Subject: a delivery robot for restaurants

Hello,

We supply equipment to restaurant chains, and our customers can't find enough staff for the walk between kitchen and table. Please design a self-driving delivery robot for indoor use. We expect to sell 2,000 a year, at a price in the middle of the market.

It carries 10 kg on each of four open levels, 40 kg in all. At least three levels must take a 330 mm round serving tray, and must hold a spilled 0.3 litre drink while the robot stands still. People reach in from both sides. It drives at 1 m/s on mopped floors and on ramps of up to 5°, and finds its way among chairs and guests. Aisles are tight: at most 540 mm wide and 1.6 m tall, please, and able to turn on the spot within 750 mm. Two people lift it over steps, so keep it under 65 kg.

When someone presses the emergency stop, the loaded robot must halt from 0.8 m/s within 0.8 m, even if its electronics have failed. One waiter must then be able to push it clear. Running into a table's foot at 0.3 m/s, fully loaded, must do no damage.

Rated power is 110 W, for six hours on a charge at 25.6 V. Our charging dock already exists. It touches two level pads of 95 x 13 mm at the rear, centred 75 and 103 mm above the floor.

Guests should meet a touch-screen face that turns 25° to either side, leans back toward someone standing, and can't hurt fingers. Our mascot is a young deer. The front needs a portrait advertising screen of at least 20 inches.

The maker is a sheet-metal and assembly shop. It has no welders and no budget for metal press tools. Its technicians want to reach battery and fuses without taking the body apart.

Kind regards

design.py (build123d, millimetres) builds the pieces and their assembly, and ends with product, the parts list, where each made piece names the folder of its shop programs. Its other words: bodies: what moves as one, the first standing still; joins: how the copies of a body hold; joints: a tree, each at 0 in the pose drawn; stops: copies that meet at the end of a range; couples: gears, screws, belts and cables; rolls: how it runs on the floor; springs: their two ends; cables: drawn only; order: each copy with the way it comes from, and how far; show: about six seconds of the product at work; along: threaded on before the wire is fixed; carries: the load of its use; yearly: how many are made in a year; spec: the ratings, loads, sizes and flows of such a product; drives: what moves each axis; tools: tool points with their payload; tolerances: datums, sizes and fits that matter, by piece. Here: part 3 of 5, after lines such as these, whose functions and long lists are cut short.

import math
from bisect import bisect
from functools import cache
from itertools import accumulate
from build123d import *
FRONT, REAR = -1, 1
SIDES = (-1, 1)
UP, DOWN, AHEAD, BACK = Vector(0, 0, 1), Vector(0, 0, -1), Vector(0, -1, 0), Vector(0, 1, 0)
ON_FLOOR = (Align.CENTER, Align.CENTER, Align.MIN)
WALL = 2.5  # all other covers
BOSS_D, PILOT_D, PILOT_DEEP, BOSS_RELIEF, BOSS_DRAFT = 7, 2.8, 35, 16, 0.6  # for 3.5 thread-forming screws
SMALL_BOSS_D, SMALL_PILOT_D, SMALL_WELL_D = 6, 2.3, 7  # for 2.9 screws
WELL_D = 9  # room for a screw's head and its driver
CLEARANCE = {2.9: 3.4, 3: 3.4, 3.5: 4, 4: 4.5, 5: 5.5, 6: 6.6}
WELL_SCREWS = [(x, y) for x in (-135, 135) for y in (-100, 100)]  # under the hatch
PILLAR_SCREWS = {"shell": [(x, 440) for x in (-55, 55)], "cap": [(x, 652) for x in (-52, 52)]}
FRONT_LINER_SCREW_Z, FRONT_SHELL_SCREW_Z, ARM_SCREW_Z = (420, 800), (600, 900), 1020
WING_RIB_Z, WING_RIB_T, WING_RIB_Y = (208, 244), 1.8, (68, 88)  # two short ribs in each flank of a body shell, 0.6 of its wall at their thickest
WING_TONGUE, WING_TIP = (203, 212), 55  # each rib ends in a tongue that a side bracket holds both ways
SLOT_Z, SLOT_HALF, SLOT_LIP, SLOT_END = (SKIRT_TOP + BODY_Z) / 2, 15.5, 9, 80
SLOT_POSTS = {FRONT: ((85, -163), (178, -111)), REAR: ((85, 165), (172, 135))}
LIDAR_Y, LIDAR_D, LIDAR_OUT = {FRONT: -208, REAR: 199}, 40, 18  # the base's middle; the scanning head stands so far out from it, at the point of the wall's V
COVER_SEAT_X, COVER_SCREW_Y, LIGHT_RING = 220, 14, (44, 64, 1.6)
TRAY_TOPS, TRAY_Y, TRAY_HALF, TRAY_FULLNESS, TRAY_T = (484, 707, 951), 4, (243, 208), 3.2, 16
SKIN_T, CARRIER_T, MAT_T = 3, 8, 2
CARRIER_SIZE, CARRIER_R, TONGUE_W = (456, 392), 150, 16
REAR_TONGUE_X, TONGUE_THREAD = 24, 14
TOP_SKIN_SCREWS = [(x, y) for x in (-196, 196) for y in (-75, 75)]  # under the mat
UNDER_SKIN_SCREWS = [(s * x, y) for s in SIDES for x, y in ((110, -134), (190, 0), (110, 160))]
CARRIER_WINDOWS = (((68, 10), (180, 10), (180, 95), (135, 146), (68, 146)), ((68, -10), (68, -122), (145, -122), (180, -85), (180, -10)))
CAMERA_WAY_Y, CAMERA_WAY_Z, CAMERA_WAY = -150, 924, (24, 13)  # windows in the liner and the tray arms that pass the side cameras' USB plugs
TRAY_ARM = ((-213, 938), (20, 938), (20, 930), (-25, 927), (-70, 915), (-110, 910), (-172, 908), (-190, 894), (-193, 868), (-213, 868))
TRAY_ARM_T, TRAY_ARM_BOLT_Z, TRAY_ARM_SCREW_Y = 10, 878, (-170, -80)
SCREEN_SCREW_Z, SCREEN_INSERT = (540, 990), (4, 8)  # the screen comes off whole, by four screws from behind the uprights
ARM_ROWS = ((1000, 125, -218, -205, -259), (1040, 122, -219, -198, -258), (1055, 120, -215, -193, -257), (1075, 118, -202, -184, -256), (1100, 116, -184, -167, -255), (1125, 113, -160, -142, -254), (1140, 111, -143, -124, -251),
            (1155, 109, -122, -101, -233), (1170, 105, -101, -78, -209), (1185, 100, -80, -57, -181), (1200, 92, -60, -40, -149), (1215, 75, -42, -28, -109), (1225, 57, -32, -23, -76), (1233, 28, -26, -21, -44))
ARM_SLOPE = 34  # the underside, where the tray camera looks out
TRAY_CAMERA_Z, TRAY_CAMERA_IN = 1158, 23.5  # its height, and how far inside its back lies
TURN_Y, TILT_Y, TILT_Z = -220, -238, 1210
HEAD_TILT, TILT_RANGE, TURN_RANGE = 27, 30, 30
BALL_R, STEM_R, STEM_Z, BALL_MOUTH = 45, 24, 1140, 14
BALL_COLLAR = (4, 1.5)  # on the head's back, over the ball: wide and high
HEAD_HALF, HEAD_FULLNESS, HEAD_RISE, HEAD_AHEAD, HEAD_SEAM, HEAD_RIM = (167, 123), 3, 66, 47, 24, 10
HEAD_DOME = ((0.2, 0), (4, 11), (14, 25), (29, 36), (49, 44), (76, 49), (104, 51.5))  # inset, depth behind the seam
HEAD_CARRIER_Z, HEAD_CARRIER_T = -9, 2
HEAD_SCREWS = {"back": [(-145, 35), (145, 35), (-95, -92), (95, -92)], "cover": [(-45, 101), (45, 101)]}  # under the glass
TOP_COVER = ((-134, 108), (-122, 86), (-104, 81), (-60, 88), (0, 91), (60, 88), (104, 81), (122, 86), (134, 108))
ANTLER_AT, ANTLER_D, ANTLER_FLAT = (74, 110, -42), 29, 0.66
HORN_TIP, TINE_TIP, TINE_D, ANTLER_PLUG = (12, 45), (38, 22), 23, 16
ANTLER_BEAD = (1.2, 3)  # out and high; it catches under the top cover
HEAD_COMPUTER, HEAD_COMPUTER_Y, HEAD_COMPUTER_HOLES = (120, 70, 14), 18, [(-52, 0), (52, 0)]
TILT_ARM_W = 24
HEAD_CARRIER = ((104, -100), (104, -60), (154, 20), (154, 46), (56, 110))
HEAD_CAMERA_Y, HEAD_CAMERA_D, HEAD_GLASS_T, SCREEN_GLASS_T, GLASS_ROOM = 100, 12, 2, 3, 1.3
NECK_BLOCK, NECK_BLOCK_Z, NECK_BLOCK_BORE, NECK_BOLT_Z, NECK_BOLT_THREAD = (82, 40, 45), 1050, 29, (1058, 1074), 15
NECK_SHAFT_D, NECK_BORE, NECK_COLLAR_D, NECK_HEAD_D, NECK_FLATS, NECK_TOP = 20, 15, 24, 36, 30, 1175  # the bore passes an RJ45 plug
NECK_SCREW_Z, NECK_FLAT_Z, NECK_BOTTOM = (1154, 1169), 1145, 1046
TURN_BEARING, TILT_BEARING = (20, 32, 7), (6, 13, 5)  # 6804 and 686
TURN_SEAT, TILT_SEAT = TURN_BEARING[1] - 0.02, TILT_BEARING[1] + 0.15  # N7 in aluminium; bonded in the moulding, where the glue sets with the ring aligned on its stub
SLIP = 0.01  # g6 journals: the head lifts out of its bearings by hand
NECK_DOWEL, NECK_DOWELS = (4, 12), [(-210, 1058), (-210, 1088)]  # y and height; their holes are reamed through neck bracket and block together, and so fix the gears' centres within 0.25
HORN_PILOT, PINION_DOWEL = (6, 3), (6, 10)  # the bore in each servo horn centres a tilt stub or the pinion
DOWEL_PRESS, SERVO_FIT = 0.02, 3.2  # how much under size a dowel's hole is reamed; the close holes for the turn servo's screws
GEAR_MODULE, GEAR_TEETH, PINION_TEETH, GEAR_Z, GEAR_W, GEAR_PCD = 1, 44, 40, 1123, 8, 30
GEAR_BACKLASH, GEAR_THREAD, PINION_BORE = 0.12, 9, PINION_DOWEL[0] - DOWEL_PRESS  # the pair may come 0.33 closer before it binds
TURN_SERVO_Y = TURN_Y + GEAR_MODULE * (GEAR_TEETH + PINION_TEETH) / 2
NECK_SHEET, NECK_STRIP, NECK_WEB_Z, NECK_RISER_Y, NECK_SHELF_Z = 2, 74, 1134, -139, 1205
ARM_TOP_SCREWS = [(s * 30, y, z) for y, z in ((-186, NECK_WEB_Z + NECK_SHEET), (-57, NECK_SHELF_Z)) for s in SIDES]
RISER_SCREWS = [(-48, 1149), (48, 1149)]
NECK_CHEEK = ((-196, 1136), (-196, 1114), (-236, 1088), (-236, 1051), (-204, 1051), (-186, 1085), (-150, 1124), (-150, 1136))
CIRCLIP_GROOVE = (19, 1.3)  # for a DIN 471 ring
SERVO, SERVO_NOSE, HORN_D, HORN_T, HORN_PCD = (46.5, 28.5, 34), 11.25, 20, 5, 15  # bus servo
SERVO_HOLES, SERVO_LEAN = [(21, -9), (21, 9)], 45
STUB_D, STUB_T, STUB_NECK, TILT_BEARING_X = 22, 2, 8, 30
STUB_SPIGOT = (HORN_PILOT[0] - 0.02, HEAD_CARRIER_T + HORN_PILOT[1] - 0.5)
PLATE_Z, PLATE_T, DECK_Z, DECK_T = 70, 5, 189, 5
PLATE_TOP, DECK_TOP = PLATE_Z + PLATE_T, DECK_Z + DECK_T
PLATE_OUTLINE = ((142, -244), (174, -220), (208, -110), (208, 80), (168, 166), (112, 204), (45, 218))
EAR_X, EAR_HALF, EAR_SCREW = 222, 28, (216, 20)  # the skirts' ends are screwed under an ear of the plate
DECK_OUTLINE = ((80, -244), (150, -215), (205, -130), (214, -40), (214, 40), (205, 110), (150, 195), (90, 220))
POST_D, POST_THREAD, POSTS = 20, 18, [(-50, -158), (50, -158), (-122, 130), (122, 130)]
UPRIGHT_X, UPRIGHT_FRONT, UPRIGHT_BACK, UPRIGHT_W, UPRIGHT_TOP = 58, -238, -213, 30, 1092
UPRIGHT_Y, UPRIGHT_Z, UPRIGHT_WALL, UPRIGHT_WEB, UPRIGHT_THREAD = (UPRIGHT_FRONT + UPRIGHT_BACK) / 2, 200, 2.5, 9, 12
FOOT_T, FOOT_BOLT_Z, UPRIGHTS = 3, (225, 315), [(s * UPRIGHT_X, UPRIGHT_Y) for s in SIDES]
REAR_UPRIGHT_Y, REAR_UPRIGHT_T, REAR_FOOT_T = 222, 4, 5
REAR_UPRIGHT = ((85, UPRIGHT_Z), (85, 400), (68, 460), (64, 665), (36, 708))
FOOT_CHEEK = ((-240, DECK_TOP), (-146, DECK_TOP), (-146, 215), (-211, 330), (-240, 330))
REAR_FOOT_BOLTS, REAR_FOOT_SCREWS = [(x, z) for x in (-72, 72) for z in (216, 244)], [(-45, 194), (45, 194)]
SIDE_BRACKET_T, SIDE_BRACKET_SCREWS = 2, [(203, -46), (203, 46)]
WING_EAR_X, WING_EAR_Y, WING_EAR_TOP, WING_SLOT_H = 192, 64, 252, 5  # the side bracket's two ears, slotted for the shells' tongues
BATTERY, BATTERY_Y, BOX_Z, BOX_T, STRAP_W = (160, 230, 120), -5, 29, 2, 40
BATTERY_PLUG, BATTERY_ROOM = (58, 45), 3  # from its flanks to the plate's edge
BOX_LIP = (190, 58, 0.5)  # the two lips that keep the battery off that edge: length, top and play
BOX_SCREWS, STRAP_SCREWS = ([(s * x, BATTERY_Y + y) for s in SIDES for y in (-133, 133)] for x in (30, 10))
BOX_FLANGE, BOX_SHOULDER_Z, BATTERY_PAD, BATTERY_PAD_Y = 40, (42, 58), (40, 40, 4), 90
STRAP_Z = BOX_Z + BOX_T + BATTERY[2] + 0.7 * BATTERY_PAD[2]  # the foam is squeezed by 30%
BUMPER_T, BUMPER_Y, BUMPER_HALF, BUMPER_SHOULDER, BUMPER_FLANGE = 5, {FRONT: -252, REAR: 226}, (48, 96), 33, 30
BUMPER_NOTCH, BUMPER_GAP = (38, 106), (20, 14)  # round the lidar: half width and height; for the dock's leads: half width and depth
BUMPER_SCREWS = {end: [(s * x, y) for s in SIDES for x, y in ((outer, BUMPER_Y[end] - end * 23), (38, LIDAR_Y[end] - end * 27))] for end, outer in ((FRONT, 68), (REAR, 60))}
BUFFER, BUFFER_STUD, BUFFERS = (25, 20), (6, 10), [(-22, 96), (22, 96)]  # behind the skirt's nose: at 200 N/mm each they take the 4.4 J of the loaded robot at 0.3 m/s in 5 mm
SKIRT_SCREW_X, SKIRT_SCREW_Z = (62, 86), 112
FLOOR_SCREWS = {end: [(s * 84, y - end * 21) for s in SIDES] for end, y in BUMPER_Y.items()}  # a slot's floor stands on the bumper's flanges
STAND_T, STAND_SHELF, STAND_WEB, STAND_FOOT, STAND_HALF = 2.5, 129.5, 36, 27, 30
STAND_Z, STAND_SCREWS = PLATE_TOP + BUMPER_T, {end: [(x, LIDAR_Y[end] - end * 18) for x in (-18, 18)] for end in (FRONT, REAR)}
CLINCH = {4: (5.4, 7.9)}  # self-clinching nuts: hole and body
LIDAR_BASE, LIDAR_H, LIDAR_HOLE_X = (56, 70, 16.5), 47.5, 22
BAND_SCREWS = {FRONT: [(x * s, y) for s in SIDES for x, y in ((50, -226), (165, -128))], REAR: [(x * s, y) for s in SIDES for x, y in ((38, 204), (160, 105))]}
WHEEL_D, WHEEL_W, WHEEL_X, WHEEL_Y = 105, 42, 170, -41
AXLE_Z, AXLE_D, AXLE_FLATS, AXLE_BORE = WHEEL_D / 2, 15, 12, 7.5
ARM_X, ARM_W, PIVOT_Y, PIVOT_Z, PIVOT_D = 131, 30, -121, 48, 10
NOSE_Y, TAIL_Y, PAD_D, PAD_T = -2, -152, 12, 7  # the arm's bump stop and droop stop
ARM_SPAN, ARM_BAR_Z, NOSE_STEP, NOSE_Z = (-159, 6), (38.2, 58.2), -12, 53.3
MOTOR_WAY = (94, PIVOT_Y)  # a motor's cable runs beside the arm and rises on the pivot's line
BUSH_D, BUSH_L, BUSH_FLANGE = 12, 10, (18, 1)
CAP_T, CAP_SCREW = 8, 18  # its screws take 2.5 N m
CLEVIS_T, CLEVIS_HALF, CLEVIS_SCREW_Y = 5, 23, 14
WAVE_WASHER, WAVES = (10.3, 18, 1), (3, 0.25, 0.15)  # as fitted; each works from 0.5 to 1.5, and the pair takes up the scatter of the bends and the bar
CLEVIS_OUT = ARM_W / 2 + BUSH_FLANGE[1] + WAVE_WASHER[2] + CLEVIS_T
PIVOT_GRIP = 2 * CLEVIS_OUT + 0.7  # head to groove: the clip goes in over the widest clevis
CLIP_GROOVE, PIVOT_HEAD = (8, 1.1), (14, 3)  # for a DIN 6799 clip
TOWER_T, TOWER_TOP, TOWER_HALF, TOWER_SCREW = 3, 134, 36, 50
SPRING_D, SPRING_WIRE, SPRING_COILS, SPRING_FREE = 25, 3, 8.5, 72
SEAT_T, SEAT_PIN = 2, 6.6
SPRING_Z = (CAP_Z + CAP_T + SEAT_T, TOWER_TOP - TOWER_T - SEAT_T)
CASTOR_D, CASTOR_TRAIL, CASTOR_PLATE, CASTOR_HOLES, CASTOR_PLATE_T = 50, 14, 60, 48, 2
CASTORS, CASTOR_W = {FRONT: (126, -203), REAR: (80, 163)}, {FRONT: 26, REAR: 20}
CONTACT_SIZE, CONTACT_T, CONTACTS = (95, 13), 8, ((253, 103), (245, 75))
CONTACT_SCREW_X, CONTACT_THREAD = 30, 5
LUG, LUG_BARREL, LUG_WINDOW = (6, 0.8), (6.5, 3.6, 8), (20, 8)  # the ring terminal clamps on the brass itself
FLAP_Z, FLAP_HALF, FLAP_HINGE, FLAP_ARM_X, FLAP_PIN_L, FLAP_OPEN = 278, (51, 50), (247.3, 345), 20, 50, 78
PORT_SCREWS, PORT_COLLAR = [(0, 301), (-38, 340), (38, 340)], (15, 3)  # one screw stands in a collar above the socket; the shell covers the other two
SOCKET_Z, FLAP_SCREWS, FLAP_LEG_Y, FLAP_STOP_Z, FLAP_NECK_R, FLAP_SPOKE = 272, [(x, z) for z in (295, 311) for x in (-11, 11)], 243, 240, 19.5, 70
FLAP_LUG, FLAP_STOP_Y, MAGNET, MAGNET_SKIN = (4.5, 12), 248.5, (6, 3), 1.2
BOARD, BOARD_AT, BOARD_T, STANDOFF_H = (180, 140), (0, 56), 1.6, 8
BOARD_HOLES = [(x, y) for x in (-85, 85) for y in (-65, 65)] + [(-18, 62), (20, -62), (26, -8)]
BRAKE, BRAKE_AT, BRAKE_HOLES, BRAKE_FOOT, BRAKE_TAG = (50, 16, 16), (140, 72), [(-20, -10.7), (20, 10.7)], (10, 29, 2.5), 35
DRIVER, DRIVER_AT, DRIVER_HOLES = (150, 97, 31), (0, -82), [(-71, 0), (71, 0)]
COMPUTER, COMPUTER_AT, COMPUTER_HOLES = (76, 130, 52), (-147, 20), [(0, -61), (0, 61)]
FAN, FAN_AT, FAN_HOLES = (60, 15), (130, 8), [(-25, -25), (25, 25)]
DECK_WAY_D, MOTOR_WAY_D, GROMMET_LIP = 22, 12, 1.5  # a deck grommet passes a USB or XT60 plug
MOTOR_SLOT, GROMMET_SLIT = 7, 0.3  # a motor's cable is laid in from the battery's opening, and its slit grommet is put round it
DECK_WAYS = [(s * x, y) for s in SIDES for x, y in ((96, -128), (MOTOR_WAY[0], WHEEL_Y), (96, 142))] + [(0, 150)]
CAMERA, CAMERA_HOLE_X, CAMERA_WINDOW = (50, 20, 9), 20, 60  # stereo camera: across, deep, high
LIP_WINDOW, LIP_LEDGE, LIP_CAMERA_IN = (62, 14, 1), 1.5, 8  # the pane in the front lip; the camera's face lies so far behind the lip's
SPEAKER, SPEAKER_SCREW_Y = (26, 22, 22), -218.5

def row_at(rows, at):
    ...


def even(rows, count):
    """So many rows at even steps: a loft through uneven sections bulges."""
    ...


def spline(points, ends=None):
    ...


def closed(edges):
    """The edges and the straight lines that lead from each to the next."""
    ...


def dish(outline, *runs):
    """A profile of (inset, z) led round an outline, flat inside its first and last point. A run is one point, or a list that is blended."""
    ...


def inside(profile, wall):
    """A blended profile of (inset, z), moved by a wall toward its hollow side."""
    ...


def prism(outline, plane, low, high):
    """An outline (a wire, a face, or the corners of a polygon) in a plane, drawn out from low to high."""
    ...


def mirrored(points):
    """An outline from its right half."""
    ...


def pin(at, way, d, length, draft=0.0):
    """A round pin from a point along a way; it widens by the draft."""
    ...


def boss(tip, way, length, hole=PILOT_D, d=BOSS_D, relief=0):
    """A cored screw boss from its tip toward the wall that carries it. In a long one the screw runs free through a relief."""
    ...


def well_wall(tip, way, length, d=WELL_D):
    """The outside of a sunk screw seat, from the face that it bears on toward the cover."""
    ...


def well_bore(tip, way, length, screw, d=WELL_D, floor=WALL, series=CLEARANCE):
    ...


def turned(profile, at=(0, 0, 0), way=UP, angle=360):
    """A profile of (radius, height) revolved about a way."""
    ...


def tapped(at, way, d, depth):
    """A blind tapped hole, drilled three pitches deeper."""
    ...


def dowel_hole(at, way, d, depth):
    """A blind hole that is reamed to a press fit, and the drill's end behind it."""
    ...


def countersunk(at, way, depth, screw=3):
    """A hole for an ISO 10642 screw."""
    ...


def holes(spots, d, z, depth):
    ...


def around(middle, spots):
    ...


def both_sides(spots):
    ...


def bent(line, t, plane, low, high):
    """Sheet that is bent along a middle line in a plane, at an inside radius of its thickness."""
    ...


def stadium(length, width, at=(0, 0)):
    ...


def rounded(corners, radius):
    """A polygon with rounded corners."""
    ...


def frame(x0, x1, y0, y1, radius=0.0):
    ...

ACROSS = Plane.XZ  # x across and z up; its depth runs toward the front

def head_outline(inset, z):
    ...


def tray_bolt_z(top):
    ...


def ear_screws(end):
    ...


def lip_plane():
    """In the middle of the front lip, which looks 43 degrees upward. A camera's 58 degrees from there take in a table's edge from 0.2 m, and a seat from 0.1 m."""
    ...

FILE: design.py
@cache
def head_dome():
    """The back of the head, before the top cover is parted from it."""
    profile = [(inset, -HEAD_SEAM - depth) for inset, depth in even(HEAD_DOME, 9)]
    with BuildPart() as dome:
        add(dish(head_outline, profile))
        add(dish(head_outline, inside(profile, WALL)), mode=Mode.SUBTRACT)
        tips = [(x, y, HEAD_CARRIER_Z - HEAD_CARRIER_T) for spots in HEAD_SCREWS.values() for x, y in spots]
        add(dish(head_outline, (2, 0), inside(profile, WALL / 2)) & Compound([boss(tip, DOWN, 60, relief=BOSS_RELIEF) for tip in tips]))
    return dome.part


def top_cover_room(gap):
    seam = spline([(x, y + gap) for x, y in even(TOP_COVER, 25)])
    return prism(closed([seam, Edge.make_line((TOP_COVER[-1][0], 140), (TOP_COVER[0][0], 140))]), Plane.XY, -90, 0)

def make_head_back():
    with BuildPart() as back:
        add(head_dome())
        add(Pos(0, 0, -BALL_COLLAR[1]) * head_dome() & pin((0, -HEAD_RISE - 4, -HEAD_SEAM), DOWN, 2 * (BALL_R + BALL_COLLAR[0]), 60, -2) & prism(frame(-60, 60, -HEAD_RISE, 0), Plane.XY, -90, 0))
        add(top_cover_room(0), mode=Mode.SUBTRACT)
        with BuildSketch(Plane.XY.offset(-HEAD_SEAM + 1)):
            with Locations((0, -HEAD_RISE - 4)):
                Circle(BALL_R - 0.5)
                Rectangle(2 * STEM_R + 6, 70, align=(Align.CENTER, Align.MAX))
        extrude(amount=-60, mode=Mode.SUBTRACT)
    return back.part


def antler_socket(side):
    x, y, z = ANTLER_AT
    return Solid.make_loft([Wire([Edge.make_ellipse(ANTLER_D / 2 + grow, ANTLER_D * ANTLER_FLAT / 2 + grow, Plane((side * x, y + up, z), (1, 0, 0), (0, 1, 0)))]) for up, grow in ((-ANTLER_PLUG, -0.4), (60, 0.4))], ruled=True)


def make_top_cover(sockets=True):
    with BuildPart() as cover:
        add(head_dome())
        add(top_cover_room(0.7), mode=Mode.INTERSECT)
        if sockets:
            add([antler_socket(side) for side in SIDES], mode=Mode.SUBTRACT)
    return cover.part


def make_antler():
    """Soft silicone: a horn with one tine, on a plug whose bead is pushed through the top cover."""
    def finger(root, tip, d):
        length, r = math.dist(root, tip), d / 2
        side = closed([Edge.make_line((0, 0, 0), (r * 0.92, 0, 0)), Edge.make_three_point_arc((r, 0, length), (r * 0.6, 0, length + r * 0.8), (0, 0, length + r))])
        return Plane((*root, 0), (0, 0, 1), (tip[0] - root[0], tip[1] - root[1], 0)) * Solid.revolve(Face(side), 360, Axis.Z)

    with BuildPart() as antler:
        add(Plane.ZX * Solid.revolve(Face(closed([Edge.make_line((0, 0, -ANTLER_PLUG), (ANTLER_D / 2, 0, -ANTLER_PLUG)), Edge.make_three_point_arc((ANTLER_D / 2, 0, 8), (ANTLER_D * 0.3, 0, 8 + ANTLER_D * 0.4), (0, 0, 8 + ANTLER_D / 2))])), 360, Axis.Z))
        (out, high), r = ANTLER_BEAD, ANTLER_D / 2
        add(turned([(0, 0), (r - 1, 0), (r + out, high - 0.5), (r + out, high), (0, high)], (0, -ANTLER_PLUG - 1, 0), BACK))
        add(finger((1, 8), HORN_TIP, ANTLER_D - 1))
        add(finger((3, 13), TINE_TIP, TINE_D))
        scale(by=(1, 1, ANTLER_FLAT), about=(0, 0, 0))
    return antler.part


def tilt_servo_place():
    """The tilt servo about the tilt axis: it points up and back."""
    lean = math.radians(SERVO_LEAN)
    return Plane((0, 0, 0), (0, math.cos(lean), math.sin(lean)), (1, 0, 0)).location


def make_neck_half(side):
    """Half of the neck ball, about the tilt axis. It is the yoke too: it carries the tilt servo and a tilt bearing."""
    out, stem = Vector(side, 0, 0), (0, TURN_Y - TILT_Y, STEM_Z - TILT_Z)
    ball = lambda wall: (Rot(0, 90, 0) * Rot(0, 0, 90 - HEAD_TILT) * Rot(0, 0, 180) * Solid.make_sphere(BALL_R - wall)).fuse(pin(stem, UP, 2 * (STEM_R - wall), TILT_Z - STEM_Z))
    on_shaft = [Vector(side * NECK_FLATS / 2, stem[1], z - TILT_Z) for z in NECK_SCREW_Z]
    on_servo = [(tilt_servo_place() * Pos(x, y, side * SERVO[2] / 2)).position for x, y in SERVO_HOLES]
    seat, outer, width = out * TILT_BEARING_X, TILT_SEAT, TILT_BEARING[2]
    with BuildPart() as room:
        add(ball(WALL))
        add([well_wall(p, out, 30, 8.5) for p in on_shaft] + [well_wall(p, out, 30, SMALL_WELL_D) for p in on_servo], mode=Mode.SUBTRACT)
        add(pin(seat, out, outer + 5, 20, 2).cut(turned([(0, 0), (outer / 2 + 0.3, 0), (outer / 2, 2.2), (outer / 2, width), (outer / 2 - 1.2, width), (outer / 2 - 1.7, 20), (0, 20)], seat, out)), mode=Mode.SUBTRACT)
    with BuildPart() as half:
        add(ball(0))
        add(room.part, mode=Mode.SUBTRACT)
        add([well_bore(p, out, 30, 4, 8.5) for p in on_shaft] + [well_bore(p, out, 30, 3, SMALL_WELL_D) for p in on_servo], mode=Mode.SUBTRACT)
        add(Rot(-HEAD_TILT, 0, 0) * prism([(0, -BALL_MOUTH - 0.6), (side * 60, -BALL_MOUTH + 0.6), (side * 60, -60), (0, -60)], Plane.XY, -46, 60), mode=Mode.SUBTRACT)
        add(prism([(0, stem[2]), (side * 60, stem[2] + 1), (side * 60, -80), (0, -80)], ACROSS, -60, 60), mode=Mode.SUBTRACT)
        add(prism(frame(-60, 60, -80, 60), Plane.YZ, side * 0.1, -side * 60), mode=Mode.SUBTRACT)
    return half.part


def make_left_neck_half():
    return make_neck_half(1)


def make_right_neck_half():
    return make_neck_half(-1)


# ---------------------------------------------------------------- chassis, all


def castor_holes(end):
    return both_sides(around(CASTORS[end], [(a * CASTOR_HOLES / 2, b * CASTOR_HOLES / 2) for a in SIDES for b in SIDES]))


def clevis_screws():
    return both_sides([(ARM_X, PIVOT_Y + s * CLEVIS_SCREW_Y) for s in SIDES])


def tower_screws():
    return both_sides([(ARM_X, WHEEL_Y + s * TOWER_SCREW) for s in SIDES])


def make_chassis_plate():
    with BuildPart() as plate:
        with BuildSketch(Plane.XY.offset(PLATE_Z)):
            add(rounded(mirrored(PLATE_OUTLINE), 20))
            RectangleRounded(2 * EAR_X, 2 * EAR_HALF, 3)
            with Locations((0, BATTERY_Y)):
                RectangleRounded(BATTERY[0] + 2 * BATTERY_ROOM, BATTERY[1] + 6 * BOX_T + 1, 1, mode=Mode.SUBTRACT)
            with Locations(both_sides([(WHEEL_X + 1.5, WHEEL_Y)])):
                RectangleRounded(WHEEL_W + 9, WHEEL_D + 11, 5, mode=Mode.SUBTRACT)
            with Locations(both_sides([(ARM_X + 5, WHEEL_Y)])):
                RectangleRounded(ARM_W + 18, 2 * CAP_SCREW + 24, 5, mode=Mode.SUBTRACT)
            with Locations(both_sides([MOTOR_WAY])):
                Circle(MOTOR_WAY_D / 2, mode=Mode.SUBTRACT)
            with Locations((0, MOTOR_WAY[1])):
                Rectangle(2 * MOTOR_WAY[0], MOTOR_SLOT, mode=Mode.SUBTRACT)
        extrude(amount=PLATE_T)
        sizes = ((5, castor_holes(FRONT) + castor_holes(REAR) + tower_screws()), (4, BOX_SCREWS + STRAP_SCREWS + BAND_SCREWS[FRONT] + BAND_SCREWS[REAR] + ear_screws(FRONT) + ear_screws(REAR)),
                 (CLEARANCE[6], POSTS), (CLEARANCE[5], clevis_screws() + BUMPER_SCREWS[FRONT] + BUMPER_SCREWS[REAR]))
        add([hole for d, spots in sizes for hole in holes(spots, d, PLATE_Z, PLATE_T)], mode=Mode.SUBTRACT)
    return plate.part


def unit_screws():
    return around(DRIVER_AT, DRIVER_HOLES) + around(COMPUTER_AT, COMPUTER_HOLES)


def make_deck():
    with BuildPart() as deck:
        with BuildSketch(Plane.XY.offset(DECK_Z)):
            add(rounded(mirrored(DECK_OUTLINE), 20))
            with Locations(DECK_WAYS):
                Circle(DECK_WAY_D / 2, mode=Mode.SUBTRACT)
            with Locations(FAN_AT):
                Circle(FAN[0] / 2 - 1.5, mode=Mode.SUBTRACT)
        extrude(amount=DECK_T)
        sizes = ((CLEARANCE[6], POSTS + UPRIGHTS), (5, REAR_FOOT_SCREWS), (CLEARANCE[4], both_sides(SLOT_POSTS[FRONT] + SLOT_POSTS[REAR])), (3, around(BOARD_AT, BOARD_HOLES) + around(BRAKE_AT, BRAKE_HOLES)),
                 (4, WELL_SCREWS + both_sides(SIDE_BRACKET_SCREWS) + unit_screws() + around(FAN_AT, FAN_HOLES)))
        add([hole for d, spots in sizes for hole in holes(spots, d, DECK_Z, DECK_T)], mode=Mode.SUBTRACT)
    return deck.part


def make_post():
    length = DECK_Z - PLATE_TOP
    with BuildPart() as post:
        Cylinder(POST_D / 2, length, align=ON_FLOOR)
        add([tapped((0, 0, 0), UP, 6, POST_THREAD), tapped((0, 0, length), DOWN, 6, POST_THREAD)], mode=Mode.SUBTRACT)
    return post.part


def round_battery(flange_z, web_z, width):
    """A hat section that passes under or over the battery."""
    wall, end = BATTERY[1] / 2 + 1.5 * BOX_T, BOX_SCREWS[-1][1] - BATTERY_Y + 8
    return bent(around((BATTERY_Y, 0), [(-end, flange_z), (-wall, flange_z), (-wall, web_z), (wall, web_z), (wall, flange_z), (end, flange_z)]), BOX_T, Plane.YZ, -width / 2, width / 2)


def make_battery_box():
    """It hangs under the chassis plate, so that the battery comes out downward."""
    (low, high), (length, top, play), web = BOX_SHOULDER_Z, BOX_LIP, BOX_Z + BOX_T / 2
    half, lip = BATTERY[0] / 2 + play - BOX_T, (BATTERY[0] + BOX_T) / 2 + play
    with BuildPart() as box:
        add(round_battery(PLATE_Z - BOX_T / 2, web, 2 * half))
        add(prism(mirrored([(half, 0), (half, low), (BOX_FLANGE, high), (BOX_FLANGE, PLATE_TOP)]), ACROSS, -200, 200), mode=Mode.INTERSECT)
        add(bent([(-lip, top), (-lip, web), (lip, web), (lip, top)], BOX_T, ACROSS, -BATTERY_Y - length / 2, length / 2 - BATTERY_Y))
        add(holes(BOX_SCREWS, CLEARANCE[4], PLATE_Z - BOX_T, BOX_T), mode=Mode.SUBTRACT)
    return box.part


def make_battery_strap():
    with BuildPart() as strap:
        add(round_battery(PLATE_TOP + BOX_T / 2, STRAP_Z + BOX_T / 2, STRAP_W))
        add(holes(STRAP_SCREWS, CLEARANCE[4], PLATE_TOP, BOX_T), mode=Mode.SUBTRACT)
    return strap.part


def make_bumper(end):
    """It carries a skirt on its face, a slot's floor on its flanges and a lidar's stand on its foot. Its four screws from below and the skirt's two free them all, and they slide out as one."""
    t, face, toe, (narrow, wide), (notch, sill) = BUMPER_T, BUMPER_Y[end], LIDAR_Y[end] - end * STAND_WEB, BUMPER_HALF, BUMPER_NOTCH
    wall, foot, top, shoulder = face - end * t / 2, PLATE_TOP + t / 2, STAND_SHELF - t / 2, face - end * BUMPER_SHOULDER
    with BuildPart() as bumper:
        add(bent([(toe, foot), (wall, foot), (wall, top), (face - end * BUMPER_FLANGE, top)], t, Plane.YZ, -wide, wide))
        add([prism(frame(s * narrow, s * (wide + 5), toe - end * 5, shoulder, 3), Plane.XY, PLATE_TOP, STAND_Z) for s in SIDES], mode=Mode.SUBTRACT)
        add(prism(frame(-notch, notch, sill, 200, 3), ACROSS, -300, 300), mode=Mode.SUBTRACT)
        if end == FRONT:
            add([pin((x, face, z), BACK, BUFFER_STUD[0], t) for x, z in BUFFERS], mode=Mode.SUBTRACT)
        else:
            add(prism(frame(-BUMPER_GAP[0], BUMPER_GAP[0], face - BUMPER_GAP[1], face + 5, 3), Plane.XY, PLATE_TOP, STAND_SHELF), mode=Mode.SUBTRACT)
        add([pin((s * x, face, SKIRT_SCREW_Z), AHEAD * end, CLEARANCE[4], t) for s in SIDES for x in SKIRT_SCREW_X], mode=Mode.SUBTRACT)
        add(holes(FLOOR_SCREWS[end], CLEARANCE[4], STAND_SHELF - t, t) + holes(FLOOR_SCREWS[end], WELL_D + 1, PLATE_TOP, t) + holes(BUMPER_SCREWS[end], 5, PLATE_TOP, t), mode=Mode.SUBTRACT)
        add([countersunk((x, y, PLATE_TOP), UP, t, 4) for x, y in STAND_SCREWS[end]], mode=Mode.SUBTRACT)
    return bumper.part


def make_front_bumper():
    return make_bumper(FRONT)


def make_rear_bumper():
    return make_bumper(REAR)


def lip_camera_seat():
    """Behind the lip camera, on the front stand's tongue."""
    return lip_plane().offset(-LIP_CAMERA_IN - CAMERA[1])


def make_stand(end):
    """It carries a lidar on its shelf; the front one's tongue is bent down for the lip camera."""
    web, shelf, foot, seat = LIDAR_Y[end] - end * STAND_WEB, STAND_SHELF - STAND_T / 2, STAND_Z + STAND_T / 2, lip_camera_seat()
    middle = seat.origin - seat.z_dir * STAND_T / 2
    tongue = [(p.Y, p.Z) for p in (middle + seat.y_dir * (shelf - middle.Z) / seat.y_dir.Z, middle - seat.y_dir * 6)]
    with BuildPart() as stand:
        add(bent([(web + end * STAND_FOOT, foot), (web, foot), (web, shelf), *(tongue if end == FRONT else [(LIDAR_Y[end] + 25, shelf)])], STAND_T, Plane.YZ, -STAND_HALF, STAND_HALF))
        if end == FRONT:
            add([seat * hole for hole in holes(both_sides([(CAMERA_HOLE_X, 0)]), CLEARANCE[3], -STAND_T - 1, STAND_T + 2)], mode=Mode.SUBTRACT)
        add(holes(both_sides([(LIDAR_HOLE_X, LIDAR_Y[end])]), CLEARANCE[3], shelf - 2, 4) + holes(STAND_SCREWS[end], CLINCH[4][0], STAND_Z, STAND_T), mode=Mode.SUBTRACT)
    return stand.part


def make_front_stand():
    return make_stand(FRONT)


def make_rear_stand():
    return make_stand(REAR)


def make_side_bracket():
    """Its leg carries a side cover, and its ears hold the flanks of both body shells."""
    t, out, (inner, outer) = SIDE_BRACKET_T, Vector(1, 0, 0), WING_TONGUE
    foot, leg = DECK_TOP + t / 2, COVER_SEAT_X - t / 2
    with BuildPart() as bracket:
        add(bent([(-WING_EAR_Y, WING_EAR_TOP), (-WING_EAR_Y, foot), (WING_EAR_Y, foot), (WING_EAR_Y, WING_EAR_TOP)], t, Plane.YZ, WING_EAR_X, COVER_SEAT_X - 2 * t))
        add(bent([(WING_EAR_X, foot), (leg, foot), (leg, SLOT_Z - 12)], t, ACROSS, -24, 24))
        with BuildSketch(ACROSS):
            with Locations([((inner + outer) / 2, z) for z in WING_RIB_Z]):
                RectangleRounded(outer - inner + 0.4, WING_SLOT_H, 0.5)
        extrude(amount=WING_EAR_Y + t, both=True, mode=Mode.SUBTRACT)
        add(holes(SIDE_BRACKET_SCREWS, CLEARANCE[4], DECK_TOP, t), mode=Mode.SUBTRACT)
        add([pin((COVER_SEAT_X - t, y, SLOT_Z), out, d, t) for y, d in ((-COVER_SCREW_Y, CLEARANCE[4]), (0, 10), (COVER_SCREW_Y, CLEARANCE[4]))], mode=Mode.SUBTRACT)
    return bracket.part


# ---------------------------------------------------------------- suspension, all


def make_swing_arm():
    """About its own middle plane. The motor's shaft lies in the slot on its flat, and stands 0.3 proud for the cap to squeeze."""
    (tail, nose), (low, high), slot = ARM_SPAN, ARM_BAR_Z, AXLE_D / 2 + 0.05
    with BuildPart() as arm:
        with BuildSketch(Plane.YZ):
            Polygon((tail, low), (nose, low), (nose, NOSE_Z), (NOSE_STEP, NOSE_Z), (NOSE_STEP, high), (tail, high), align=None)
            with Locations((WHEEL_Y, AXLE_Z)):
                Rectangle(2 * slot, AXLE_FLATS, mode=Mode.SUBTRACT)
            with Locations((PIVOT_Y, PIVOT_Z)):
                Circle(BUSH_D / 2, mode=Mode.SUBTRACT)
        extrude(amount=ARM_W / 2, both=True)
        add(holes([(0, WHEEL_Y + s * CAP_SCREW) for s in SIDES], 5, low, high - low), mode=Mode.SUBTRACT)
    return arm.part


def make_axle_cap():
    with BuildPart() as cap:
        with BuildSketch():
            RectangleRounded(ARM_W, 2 * CAP_SCREW + 16, 4)
            Circle(SEAT_PIN / 2, mode=Mode.SUBTRACT)
            with GridLocations(0, 2 * CAP_SCREW, 1, 2):
                Circle(CLEARANCE[5] / 2, mode=Mode.SUBTRACT)
        extrude(amount=CAP_T)
    return cap.part


def make_clevis():
    """About the pivot."""
    leg, web, tip = CLEVIS_OUT - CLEVIS_T / 2, PLATE_Z - PIVOT_Z - CLEVIS_T / 2, -PIVOT_D - 2
    with BuildPart() as clevis:
        add(bent([(-leg, tip), (-leg, web), (leg, web), (leg, tip)], CLEVIS_T, ACROSS, -CLEVIS_HALF, CLEVIS_HALF))
        add(prism(rounded(frame(-CLEVIS_HALF, CLEVIS_HALF, tip, 60), 8), Plane.YZ, -30, 30), mode=Mode.INTERSECT)
        add([pin((-30, 0, 0), (1, 0, 0), PIVOT_D, 60), *holes([(0, s * CLEVIS_SCREW_Y) for s in SIDES], 5, web - 3, 6)], mode=Mode.SUBTRACT)
    return clevis.part


def make_pivot_pin():
    """It runs along -z from under its head."""
    r, (groove, width), (head, high), grip = PIVOT_D / 2 - 0.02, CLIP_GROOVE, PIVOT_HEAD, PIVOT_GRIP
    with BuildPart() as pivot:
        with BuildSketch(Plane.XZ):
            Polygon((0, high), (head / 2, high), (head / 2, 0), (r, 0), (r, -grip), (groove / 2, -grip), (groove / 2, -grip - width), (r, -grip - width), (r, -grip - width - 2), (r - 1, -grip - width - 3), (0, -grip - width - 3), align=None)
        revolve(axis=Axis.Z)
    return pivot.part


def make_spring_tower():
    foot, top, end = PLATE_TOP + TOWER_T / 2, TOWER_TOP - TOWER_T / 2, TOWER_SCREW + 8
    with BuildPart() as tower:
        add(bent([(-end, foot), (-TOWER_HALF, foot), (-TOWER_HALF, top), (TOWER_HALF, top), (TOWER_HALF, foot), (end, foot)], TOWER_T, Plane.YZ, -ARM_W / 2, ARM_W / 2))
        add(holes([(0, s * TOWER_SCREW) for s in SIDES], CLEARANCE[5], PLATE_TOP, TOWER_T) + holes([(0, 0)], SEAT_PIN, top - 2, 4), mode=Mode.SUBTRACT)
    return tower.part


def make_spring_seat():
    rim, spigot, peg = SPRING_D / 2 + 0.5, SPRING_D / 2 - SPRING_WIRE - 0.3, SEAT_PIN / 2 - 0.1
    with BuildPart() as seat:
        with BuildSketch(Plane.XZ):
            Polygon((0, -3), (peg - 0.1, -3), (peg, 0), (rim - 0.1, 0), (rim, SEAT_T), (spigot, SEAT_T), (spigot - 0.4, 8), (spigot - 2, 8), (spigot - 2.2, SEAT_T), (1.4, SEAT_T), (1.3, -1), (0, -1), align=None)
        revolve(axis=Axis.Z)
    return seat.part


def make_spring():
    with BuildPart() as spring:
        Cylinder(SPRING_D / 2, SPRING_Z[1] - SPRING_Z[0], align=ON_FLOOR)
        Hole(SPRING_D / 2 - SPRING_WIRE)
    return spring.part


# ---------------------------------------------------------------- pillars and tray frames, all


def make_column_foot():
    cheek, web = UPRIGHT_X + UPRIGHT_W / 2 + FOOT_T / 2, DECK_TOP + FOOT_T / 2
    with BuildPart() as foot:
        add(bent([(-cheek, 340), (-cheek, web), (cheek, web), (cheek, 340)], FOOT_T, ACROSS, 100, 260))
        add(prism(FOOT_CHEEK, Plane.YZ, -100, 100), mode=Mode.INTERSECT)
        add(holes(POSTS[:2] + UPRIGHTS, CLEARANCE[6], DECK_TOP, FOOT_T), mode=Mode.SUBTRACT)
        add([pin((-100, UPRIGHT_Y, z), (1, 0, 0), CLEARANCE[6], 200) for z in FOOT_BOLT_Z], mode=Mode.SUBTRACT)
    return foot.part


def upright_voids():
    x, y = (UPRIGHT_WEB / 2, UPRIGHT_W / 2 - UPRIGHT_WALL), (UPRIGHT_WEB / 2, UPRIGHT_BACK - UPRIGHT_Y - UPRIGHT_WALL)
    return [frame(a * x[0], a * x[1], b * y[0], b * y[1]) for a in SIDES for b in SIDES]


def upright_threads():
    """Its blind tapped holes: where, which way, and the thread."""
    front, back = UPRIGHT_FRONT - UPRIGHT_Y, UPRIGHT_BACK - UPRIGHT_Y
    return ([((0, front, z), BACK, 4) for z in FRONT_SHELL_SCREW_Z] + [((0, 0, UPRIGHT_Z), UP, 6)]
            + [((0, back, z), AHEAD, 4) for z in (*FRONT_LINER_SCREW_Z, ARM_SCREW_Z)] + [((0, SPEAKER_SCREW_Y - UPRIGHT_Y, UPRIGHT_TOP), DOWN, 3)])


def make_upright():
    """About the axis of its section, at its true height."""
    with BuildPart() as upright:
        with BuildSketch(Plane.XY.offset(UPRIGHT_Z)):
            Rectangle(UPRIGHT_W, UPRIGHT_BACK - UPRIGHT_FRONT)
            add([Face(Wire.make_polygon(void)) for void in upright_voids()], mode=Mode.SUBTRACT)
        extrude(amount=UPRIGHT_TOP - UPRIGHT_Z)
        add([tapped(Vector(at) - way * 0.2, way, d, UPRIGHT_THREAD) for at, way, d in upright_threads()], mode=Mode.SUBTRACT)
        add([pin((0, -20, z), BACK, CLEARANCE[4], 40) for z in (*map(tray_bolt_z, TRAY_TOPS), TRAY_ARM_BOLT_Z, *SCREEN_SCREW_Z)], mode=Mode.SUBTRACT)
        add([pin((-20, 0, z), (1, 0, 0), d, 40) for d, heights in ((6, FOOT_BOLT_Z), (CLEARANCE[5], NECK_BOLT_Z)) for z in heights], mode=Mode.SUBTRACT)
    return upright.part


def make_rear_foot():
    t, half = REAR_FOOT_T, REAR_UPRIGHT[0][0]
    wall, web = REAR_UPRIGHT_Y - t / 2, DECK_TOP + t / 2
    with BuildPart() as foot:
        add(bent([(REAR_FOOT_SCREWS[0][1] - 15, web), (wall, web), (wall, REAR_FOOT_BOLTS[-1][1] + 12)], t, Plane.YZ, -half, half))
        add(holes(REAR_FOOT_SCREWS, CLEARANCE[5], DECK_TOP, t) + [pin((x, REAR_UPRIGHT_Y, z), AHEAD, 5, t) for x, z in REAR_FOOT_BOLTS], mode=Mode.SUBTRACT)
    return foot.part


def rear_tray_bolts():
    return both_sides([(REAR_TONGUE_X, tray_bolt_z(top)) for top in TRAY_TOPS[:2]])


def make_rear_upright():
    with BuildPart() as upright:
        with BuildSketch(ACROSS.offset(-REAR_UPRIGHT_Y)):
            add(rounded(mirrored(REAR_UPRIGHT), 6))
            for d, spots in ((CLEARANCE[5], REAR_FOOT_BOLTS), (CLEARANCE[4], PILLAR_SCREWS["shell"] + PILLAR_SCREWS["cap"] + rear_tray_bolts()), (4, PORT_SCREWS), (30, [(0, SOCKET_Z)])):
                with Locations(spots):
                    Circle(d / 2, mode=Mode.SUBTRACT)
        extrude(amount=-REAR_UPRIGHT_T)
    return upright.part


def carrier_tongues(rear):
    """Each tongue's end, where a bolt goes in, and the way of the bolt."""
    return [((s * x, y - TRAY_Y, SKIN_T + CARRIER_T / 2), way) for x, y, way in [(UPRIGHT_X, UPRIGHT_BACK, BACK)] + [(REAR_TONGUE_X, REAR_UPRIGHT_Y, AHEAD)] * rear for s in SIDES]


def tray_arm_screws():
    return both_sides([(UPRIGHT_X, y - TRAY_Y) for y in TRAY_ARM_SCREW_Y])


def make_tray_carrier(rear_tongues=True):
    with BuildPart() as carrier:
        with BuildSketch(Plane.XY.offset(SKIN_T)):
            RectangleRounded(*CARRIER_SIZE, CARRIER_R)
            for (x, y, _), way in carrier_tongues(rear_tongues):
                with Locations((x, y + way.Y * 15)):
                    Rectangle(TONGUE_W, 30)
            with GridLocations(0, 170, 1, 2):
                RectangleRounded(2 * UPRIGHT_X - 20, 150, 10, mode=Mode.SUBTRACT)
            add([rounded([(s * x, y) for x, y in window], 10) for window in CARRIER_WINDOWS for s in SIDES], mode=Mode.SUBTRACT)
        extrude(amount=CARRIER_T)
        add(holes(TOP_SKIN_SCREWS + UNDER_SKIN_SCREWS, 3, SKIN_T, CARRIER_T), mode=Mode.SUBTRACT)
        add([tapped(at, way, 4, TONGUE_THREAD) for at, way in carrier_tongues(rear_tongues)], mode=Mode.SUBTRACT)
        if not rear_tongues:
            add([countersunk((x, y, SKIN_T + CARRIER_T), DOWN, CARRIER_T, 4) for x, y in tray_arm_screws()], mode=Mode.SUBTRACT)
    return carrier.part


def make_top_tray_carrier():
    return make_tray_carrier(False)


def tray_arm_threads():
    return [((0, UPRIGHT_BACK, TRAY_ARM_BOLT_Z), BACK)] + [((0, y, TRAY_ARM[0][1]), DOWN) for y in TRAY_ARM_SCREW_Y]


def make_tray_arm():
    with BuildPart() as arm:
        with BuildSketch(Plane.YZ):
            Polygon(*TRAY_ARM, align=None)
            with Locations((CAMERA_WAY_Y, CAMERA_WAY_Z)):
                RectangleRounded(*CAMERA_WAY, 3, mode=Mode.SUBTRACT)
        extrude(amount=TRAY_ARM_T / 2, both=True)
        add([tapped(at, way, 4, TONGUE_THREAD) for at, way in tray_arm_threads()], mode=Mode.SUBTRACT)
    return arm.part


def make_dock_contact():
    with BuildPart() as contact:
        with BuildSketch():
            SlotOverall(*CONTACT_SIZE)
        extrude(amount=CONTACT_T)
        add([tapped((x, 0, 0), UP, 3, CONTACT_THREAD) for x in (-CONTACT_SCREW_X, 0, CONTACT_SCREW_X)], mode=Mode.SUBTRACT)
    return contact.part


def flap_arm_section():
    """A gooseneck about the hinge, so that the flap swings clear of the shell."""
    leg, inner, outer = FLAP_LEG_Y - FLAP_HINGE[0], FLAP_NECK_R - 1, FLAP_NECK_R + 1
    with BuildSketch() as section:
        Circle(outer)
        Circle(inner, mode=Mode.SUBTRACT)
        Polygon((0, 0), Vector(0, -40).rotate(Axis.Z, -FLAP_SPOKE), (leg, -40), (leg, -10), align=None, mode=Mode.INTERSECT)
        add(Rot(0, 0, -FLAP_SPOKE) * Face(Wire.make_polygon(frame(-1, 1, -outer, 0))))
        add(Face(Wire.make_polygon(frame(leg - 2, leg, FLAP_SCREWS[0][1] - FLAP_HINGE[1] - 6, -inner))))
        Circle(3.2)
        Circle(1.6, mode=Mode.SUBTRACT)
    return section.sketch.face()


def make_flap_arm():
    """About the hinge."""
    with BuildPart() as arm:
        add(prism(flap_arm_section(), Plane.YZ, -FLAP_ARM_X, FLAP_ARM_X))
        add([pin((x, 0, z - FLAP_HINGE[1]), AHEAD, CLEARANCE[2.9], 10) for x, z in FLAP_SCREWS], mode=Mode.SUBTRACT)
    return arm.part

# ---------------------------------------------------------------- neck, all


def make_neck_block():
    """About the turn axis, from its underside."""
    outer, width, high = TURN_SEAT, TURN_BEARING[2], NECK_BLOCK[2]
    with BuildPart() as block:
        Box(*NECK_BLOCK, align=ON_FLOOR)
        Hole(NECK_BLOCK_BORE / 2)
        for z, way in ((0, UP), (high, DOWN)):
            add(turned([(0, 0), (outer / 2 + 0.4, 0), (outer / 2, 0.4), (outer / 2, width), (0, width)], (0, 0, z), way), mode=Mode.SUBTRACT)
        add([tapped((s * NECK_BLOCK[0] / 2, UPRIGHT_Y - TURN_Y, z - NECK_BLOCK_Z), Vector(-s, 0, 0), 5, NECK_BOLT_THREAD) for s in SIDES for z in NECK_BOLT_Z], mode=Mode.SUBTRACT)
        add([dowel_hole((s * NECK_BLOCK[0] / 2, y - TURN_Y, z - NECK_BLOCK_Z), Vector(-s, 0, 0), *NECK_DOWEL) for s in SIDES for y, z in NECK_DOWELS], mode=Mode.SUBTRACT)
    return block.part


def neck_shaft_profile():
    """Radius and height of its outside, from the foot up."""
    r, shoulder, head = (NECK_SHAFT_D - SLIP) / 2, NECK_BLOCK_Z + NECK_BLOCK[2], GEAR_Z + GEAR_W
    return [(r - 1, NECK_BOTTOM), (r, NECK_BOTTOM + 1), (r, shoulder), (NECK_COLLAR_D / 2 - 0.02, shoulder), (NECK_COLLAR_D / 2 - 0.02, head), (NECK_HEAD_D / 2, head), (NECK_HEAD_D / 2, NECK_TOP)]


def make_neck_shaft():
    """About the turn axis, at its true height."""
    groove, width = CIRCLIP_GROOVE
    with BuildPart() as shaft:
        with BuildSketch(Plane.XZ):
            Polygon((NECK_BORE / 2, NECK_BOTTOM), *neck_shaft_profile(), (NECK_BORE / 2, NECK_TOP), align=None)
            with Locations((groove / 2, NECK_BLOCK_Z)):
                Rectangle(2, width, align=(Align.MIN, Align.MAX), mode=Mode.SUBTRACT)
        revolve(axis=Axis.Z)
        add([prism(frame(s * NECK_FLATS / 2, s * 30, -20, 20), Plane.XY, NECK_FLAT_Z, NECK_TOP) for s in SIDES], mode=Mode.SUBTRACT)
        add([pin((-20, 0, z), (1, 0, 0), 4, 40) for z in NECK_SCREW_Z], mode=Mode.SUBTRACT)
        add([tapped((0, s * GEAR_PCD / 2, GEAR_Z + GEAR_W), UP, 3, GEAR_THREAD) for s in SIDES], mode=Mode.SUBTRACT)
    return shaft.part


def spur_gear(teeth, bore, pitch_circle):
    """Involute teeth of 20 degrees, one of them on +x, and two screw holes on the y axis."""
    pitch = GEAR_MODULE * teeth / 2
    base, tip, root = pitch * math.cos(math.radians(20)), pitch + GEAR_MODULE, pitch - 1.25 * GEAR_MODULE
    involute = lambda r: math.tan(a := math.acos(min(base / r, 1))) - a
    half = lambda r: math.degrees((math.pi * GEAR_MODULE / 2 - GEAR_BACKLASH) / (2 * pitch) + involute(pitch) - involute(r))
    flank = lambda k, s: [Vector(r, 0).rotate(Axis.Z, 360 * k / teeth + s * half(r)) for r in (root, pitch, tip)[::-s]]
    with BuildPart() as gear:
        with BuildSketch():
            add(Face(closed([Edge.make_three_point_arc(*flank(k, s)) for k in range(teeth) for s in SIDES])))
            Circle(bore / 2, mode=Mode.SUBTRACT)
            with GridLocations(0, pitch_circle, 1, 2):
                Circle(CLEARANCE[3] / 2, mode=Mode.SUBTRACT)
        extrude(amount=GEAR_W, dir=UP)
    return gear.part


def make_neck_gear():
    return spur_gear(GEAR_TEETH, NECK_COLLAR_D, GEAR_PCD)


def make_neck_pinion():
    return spur_gear(PINION_TEETH, PINION_BORE, HORN_PCD)


def tray_camera_plane():
    """On the neck bracket's incline, facing the top tray."""
    out = DOWN.rotate(Axis.X, ARM_SLOPE)
    return Plane(Vector(0, row_at(ARM_ROWS, TRAY_CAMERA_Z)[2], TRAY_CAMERA_Z) - out * TRAY_CAMERA_IN, (1, 0, 0), out)


def turn_servo_place():
    """Its output hangs down through the neck bracket, and its case points to the rear."""
    return Plane((0, TURN_SERVO_Y, NECK_WEB_Z + NECK_SHEET + SERVO[2] / 2), (0, 1, 0), (0, 0, -1)).location


def make_neck_bracket():
    """Its web carries the turn servo, its incline the tray camera, and its fork the sensor arm's top."""
    t, camera, slope = NECK_SHEET, tray_camera_plane(), math.tan(math.radians(ARM_SLOPE))
    web, shelf, cheek, middle = NECK_WEB_Z + t / 2, NECK_SHELF_Z - t / 2, (NECK_BLOCK[0] + t) / 2, camera.origin - camera.z_dir * t / 2
    line = [(NECK_CHEEK[0][0], web), (NECK_RISER_Y, web), (NECK_RISER_Y, middle.Z + (NECK_RISER_Y - middle.Y) * slope), (middle.Y + (shelf - middle.Z) / slope, shelf), (ARM_TOP_SCREWS[-1][1] + 7, shelf)]
    with BuildPart() as bracket:
        add(bent([(-cheek, NECK_BLOCK_Z), (-cheek, web), (cheek, web), (cheek, NECK_BLOCK_Z)], t, ACROSS, 140, 240) & prism(NECK_CHEEK, Plane.YZ, -50, 50))
        add(bent(line, t, Plane.YZ, -NECK_STRIP / 2, NECK_STRIP / 2))
        with BuildSketch(ACROSS.offset(-NECK_RISER_Y)):
            with Locations((0, RISER_SCREWS[0][1])):
                SlotOverall(2 * RISER_SCREWS[1][0] + 14, 14)
            with Locations(RISER_SCREWS):
                Circle(CLINCH[4][0] / 2, mode=Mode.SUBTRACT)
        extrude(amount=t / 2, both=True)
        add(camera * prism(frame(-16, 16, -100, -20, 4), Plane.XY, -3, 30), mode=Mode.SUBTRACT)
        add([camera * hole for hole in holes(both_sides([(CAMERA_HOLE_X, 0)]), CLEARANCE[3], -t, t)], mode=Mode.SUBTRACT)
        add([turn_servo_place() * hole for spots, d in (([(0, 0)], HORN_D + 2), (SERVO_HOLES, SERVO_FIT)) for hole in holes(spots, d, SERVO[2] / 2, t)], mode=Mode.SUBTRACT)
        add([pin(tip, DOWN, CLEARANCE[3.5] + 0.2, t) for tip in ARM_TOP_SCREWS], mode=Mode.SUBTRACT)
        add([pin((-50, UPRIGHT_Y, z), (1, 0, 0), CLEARANCE[5], 100) for z in NECK_BOLT_Z], mode=Mode.SUBTRACT)
        add([pin((-50, y, z), (1, 0, 0), NECK_DOWEL[0], 100) for y, z in NECK_DOWELS], mode=Mode.SUBTRACT)
    return bracket.part


def make_head_carrier():
    """In the head's coordinates. Its two arms are cut free of the plate and folded back to the tilt servo."""
    t, arm_x, half = HEAD_CARRIER_T, SERVO[2] / 2 + HORN_T + HEAD_CARRIER_T / 2, TILT_ARM_W / 2
    middle, axis = HEAD_CARRIER_Z - t / 2, Vector(-30, -HEAD_RISE, -HEAD_AHEAD)
    with BuildPart() as carrier:
        with BuildSketch(Plane.XY.offset(HEAD_CARRIER_Z)):
            add(rounded(mirrored(HEAD_CARRIER), 6))
            with Locations(both_sides([(arm_x + 25, -HEAD_RISE)])):
                RectangleRounded(60, TILT_ARM_W + 5, 1, mode=Mode.SUBTRACT)
            with Locations((0, HEAD_CAMERA_Y)):
                Rectangle(20, 24, mode=Mode.SUBTRACT)
            for d, spots in ((CLEARANCE[3.5] + 0.2, HEAD_SCREWS["back"] + HEAD_SCREWS["cover"]), (CLEARANCE[3], around((0, HEAD_COMPUTER_Y), HEAD_COMPUTER_HOLES)), (16, [(0, 66)])):
                with Locations(spots):
                    Circle(d / 2, mode=Mode.SUBTRACT)
        extrude(amount=-t)
        arms = bent([(-arm_x, -70), (-arm_x, middle), (arm_x, middle), (arm_x, -70)], t, ACROSS, HEAD_RISE - half, HEAD_RISE + half)
        add(arms & prism(Pos(-HEAD_RISE, 0) * Rot(0, 0, 90) * stadium(2 * (HEAD_AHEAD + half), TILT_ARM_W), Plane.YZ, -30, 30))
        add([pin(axis + BACK * y, (1, 0, 0), CLEARANCE[3], 60) for y in (-HORN_PCD / 2, HORN_PCD / 2)], mode=Mode.SUBTRACT)
        add(pin(axis, (1, 0, 0), HORN_PILOT[0] + 0.4, 60), mode=Mode.SUBTRACT)
    return carrier.part


def stub_profile():
    """Radius and height, from its seat on the carrier's arm."""
    (bore, _, width), shoulder = TILT_BEARING, TILT_BEARING_X - SERVO[2] / 2 - HORN_T - HEAD_CARRIER_T
    r = (bore - SLIP) / 2
    return [(STUB_D / 2, 0), (STUB_D / 2, STUB_T), (STUB_NECK / 2, STUB_T), (STUB_NECK / 2, shoulder), (r, shoulder), (r, shoulder + width - 0.5), (r - 0.5, shoulder + width)]


def make_tilt_stub():
    """Its spigot passes through the carrier's arm and centres it in the servo's horn."""
    d, length = STUB_SPIGOT
    with BuildPart() as stub:
        with BuildSketch(Plane.XZ):
            Polygon((0, -length), (d / 2, -length), (d / 2, 0), *stub_profile(), (0, stub_profile()[-1][1]), align=None)
        revolve(axis=Axis.Z)
        add(holes([(0, s * HORN_PCD / 2) for s in SIDES], CLEARANCE[3], 0, STUB_T), mode=Mode.SUBTRACT)
    return stub.part


def make_power_board():
    with BuildPart() as board:
        with BuildSketch():
            Rectangle(*BOARD)
            with Locations(BOARD_HOLES):
                Circle(1.6, mode=Mode.SUBTRACT)
        extrude(amount=BOARD_T)
    return board.part


# ---------------------------------------------------------------- standard parts

HEADS = {"ISO4762": {3: (5.5, 3), 4: (7, 4), 5: (8.5, 5), 6: (10, 6)}, "ISO7380": {3: (5.7, 1.65), 4: (7.6, 2.2), 5: (9.5, 2.75)}, "ISO10642": {3: (6.72, 1.86), 4: (8.96, 2.48)}, "TAPPING": {2.9: (5.5, 2.4), 3.5: (6.6, 2.9)}}


def screw_sizes(standard):
    kind, size = standard.split()
    return kind, *map(float, size.lstrip("M").split("x"))


def make_screw(standard):
    kind, d, length = screw_sizes(standard)
    (across, high), r = HEADS[kind][d], d / 2
    head = {"ISO4762": [(r, 0), (across / 2, 0), (across / 2, 0.9 * high), (0.45 * across, high), (0, high)],
            "ISO7380": [(r, 0), (across / 2, 0), (across / 2, 0.15 * high), (0.4 * across, 0.62 * high), (0.25 * across, high), (0, high)],
            "ISO10642": [(r, -high), (across / 2, 0), (0, 0)],
            "TAPPING": [(r, 0), (across / 2, 0), (across / 2, 0.55 * high), (0.34 * across, high), (0, high)]}[kind]
    tip = [(0.1 * d, -length), (r, 0.8 * d - length)] if kind == "TAPPING" else [(0.38 * d, -length), (r, 0.12 * d - length)]
    with BuildPart() as screw:
        add(turned([(0, -length), *tip, *head]))
        with BuildSketch(Plane.XY.offset(head[-1][1])):
            RegularPolygon(0.33 * d, 6, major_radius=False)
        extrude(amount=-0.55 * high, mode=Mode.SUBTRACT)
    return screw.part


def make_ring(bore, outside, width):
    with BuildPart() as ring:
        Cylinder(outside / 2, width, align=ON_FLOOR)
        Hole(bore / 2)
    return ring.part


def make_inner_ring(bearing):
    bore, outside, width = bearing
    return make_ring(bore, bore + 0.316 * (outside - bore), width)


def make_outer_ring(bearing):
    bore, outside, width = bearing
    return make_ring(bore + 0.316 * (outside - bore) + 0.2, outside, width)


def make_bush():
    flange, t = BUSH_FLANGE
    with BuildPart() as bush:
        add(turned([(PIVOT_D / 2, t), (flange / 2, t), (flange / 2, 0), (BUSH_D / 2, 0), (BUSH_D / 2, t + 0.8 - BUSH_L), (BUSH_D / 2 - 0.3, t - BUSH_L), (PIVOT_D / 2, t - BUSH_L)]))
    return bush.part


def make_wave_washer():
    """Its crests are drawn a little into the bush and the clevis that they press on."""
    (bore, outside, room), (count, t, press) = WAVE_WASHER, WAVES
    rise = (room - t) / 2 + press
    rims = [Edge.make_spline([Vector(d / 2, 0, (room - t) / 2 + rise * math.cos(math.radians(count * a))).rotate(Axis.Z, a) for a in range(0, 360, 10)], periodic=True) for d in (bore, outside)]
    with BuildPart() as washer:
        add(Solid.extrude(Face.make_surface_from_curves(*rims), UP * t))
    return washer.part


def make_pivot_clip():
    with BuildPart() as clip:
        with BuildSketch():
            Circle(CLIP_GROOVE[0])
            Circle(CLIP_GROOVE[0] / 2, mode=Mode.SUBTRACT)
            Rectangle(10, 6.6, align=(Align.MIN, Align.CENTER), mode=Mode.SUBTRACT)
        extrude(amount=1)
    return clip.part


def make_circlip():
    r = CIRCLIP_GROOVE[0] / 2
    with BuildPart() as ring:
        with BuildSketch():
            with Locations((0, 0.5)):
                Circle(r + 2.1)
            with Locations((0, -r)):
                RectangleRounded(11.6, 6, 1.5)
            Circle(r, mode=Mode.SUBTRACT)
            Rectangle(3.6, 20, align=(Align.CENTER, Align.MAX), mode=Mode.SUBTRACT)
            with Locations(both_sides([(3.8, -r - 1.2)])):
                Circle(1, mode=Mode.SUBTRACT)
        extrude(amount=1.2)
    return ring.part


def make_pad():
    with BuildPart() as pad:
        Cone(0.42 * PAD_D, PAD_D / 2, PAD_T, align=(Align.CENTER, Align.CENTER, Align.MAX))
    return pad.part


def make_flap_pin():
    with BuildPart() as dowel:
        Cylinder(1.5, FLAP_PIN_L, align=ON_FLOOR)
        with Locations((0, 0, FLAP_PIN_L)):
            Cylinder(1.54, FLAP_LUG[0], align=(Align.CENTER, Align.CENTER, Align.MAX))  # the knurl, at its mean diameter
        chamfer(dowel.edges().sort_by(Axis.Z)[0], 0.3)
    return dowel.part


def make_dowel(d, length):
    with BuildPart() as dowel:
        Cylinder(d / 2, length, align=ON_FLOOR)
        chamfer(dowel.edges().filter_by(GeomType.CIRCLE), d / 10)
    return dowel.part


def make_nut(thread, flats, high):
    with BuildPart() as nut:
        with BuildSketch():
            RegularPolygon(flats / 2, 6, major_radius=False)
            Circle(thread / 2, mode=Mode.SUBTRACT)
        extrude(amount=high)
    return nut.part


def make_clinch_nut(thread):
    r, shank, body = (d / 2 for d in (thread, *CLINCH[thread]))
    with BuildPart() as nut:
        add(turned([(r, -0.9), (shank, -0.9), (shank, 0), (body, 0), (body, 2), (r, 2)]))
    return nut.part


def make_lug():
    """Its ring seats on z = 0, and its barrel is bent down."""
    (ring, t), (x, d, length) = LUG, LUG_BARREL
    with BuildPart() as lug:
        with BuildSketch():
            Circle(ring / 2)
            Rectangle(x, d, align=(Align.MIN, Align.CENTER))
            Circle(1.6, mode=Mode.SUBTRACT)
        extrude(amount=-t)
        add(pin((x, 0, 0), DOWN, d + 0.2, length))
    return lug.part


def make_insert(thread, length):
    with BuildPart() as insert:
        Cylinder((thread + 1) / 2, length, align=(Align.CENTER, Align.CENTER, Align.MAX))
        Hole(thread / 2)
    return insert.part


def make_magnet():
    with BuildPart() as magnet:
        Cylinder(MAGNET[0] / 2, MAGNET[1], align=ON_FLOOR)
        chamfer(magnet.edges().filter_by(GeomType.CIRCLE), 0.15)
    return magnet.part


def make_buffer():
    """It seats on z = 0."""
    with BuildPart() as buffer:
        Cylinder(BUFFER[0] / 2, BUFFER[1], align=ON_FLOOR)
        fillet(buffer.edges().sort_by(Axis.Z)[-1], 2)
        add(pin((0, 0, 0), DOWN, *BUFFER_STUD))
    return buffer.part


def make_grommet(hole, panel, slit=0.0):
    """The panel lies on z = 0."""
    r, lip = hole / 2, GROMMET_LIP
    with BuildPart() as grommet:
        add(turned([(r - lip, -lip), (r + 0.5, -lip), (r + lip, 0), (r, 0), (r, panel), (r + lip, panel), (r + 0.5, panel + lip), (r - lip, panel + lip)]))
        if slit:
            Box(slit, hole, 4 * panel, align=(Align.CENTER, Align.MIN, Align.CENTER), mode=Mode.SUBTRACT)
    return grommet.part


def make_standoff():
    with BuildPart() as standoff:
        with BuildSketch():
            RegularPolygon(2.75, 6, major_radius=False)
        extrude(amount=STANDOFF_H)
        add(pin((0, 0, 0), DOWN, 3, 6))
        add(pin((0, 0, STANDOFF_H), DOWN, 3, 6), mode=Mode.SUBTRACT)
    return standoff.part
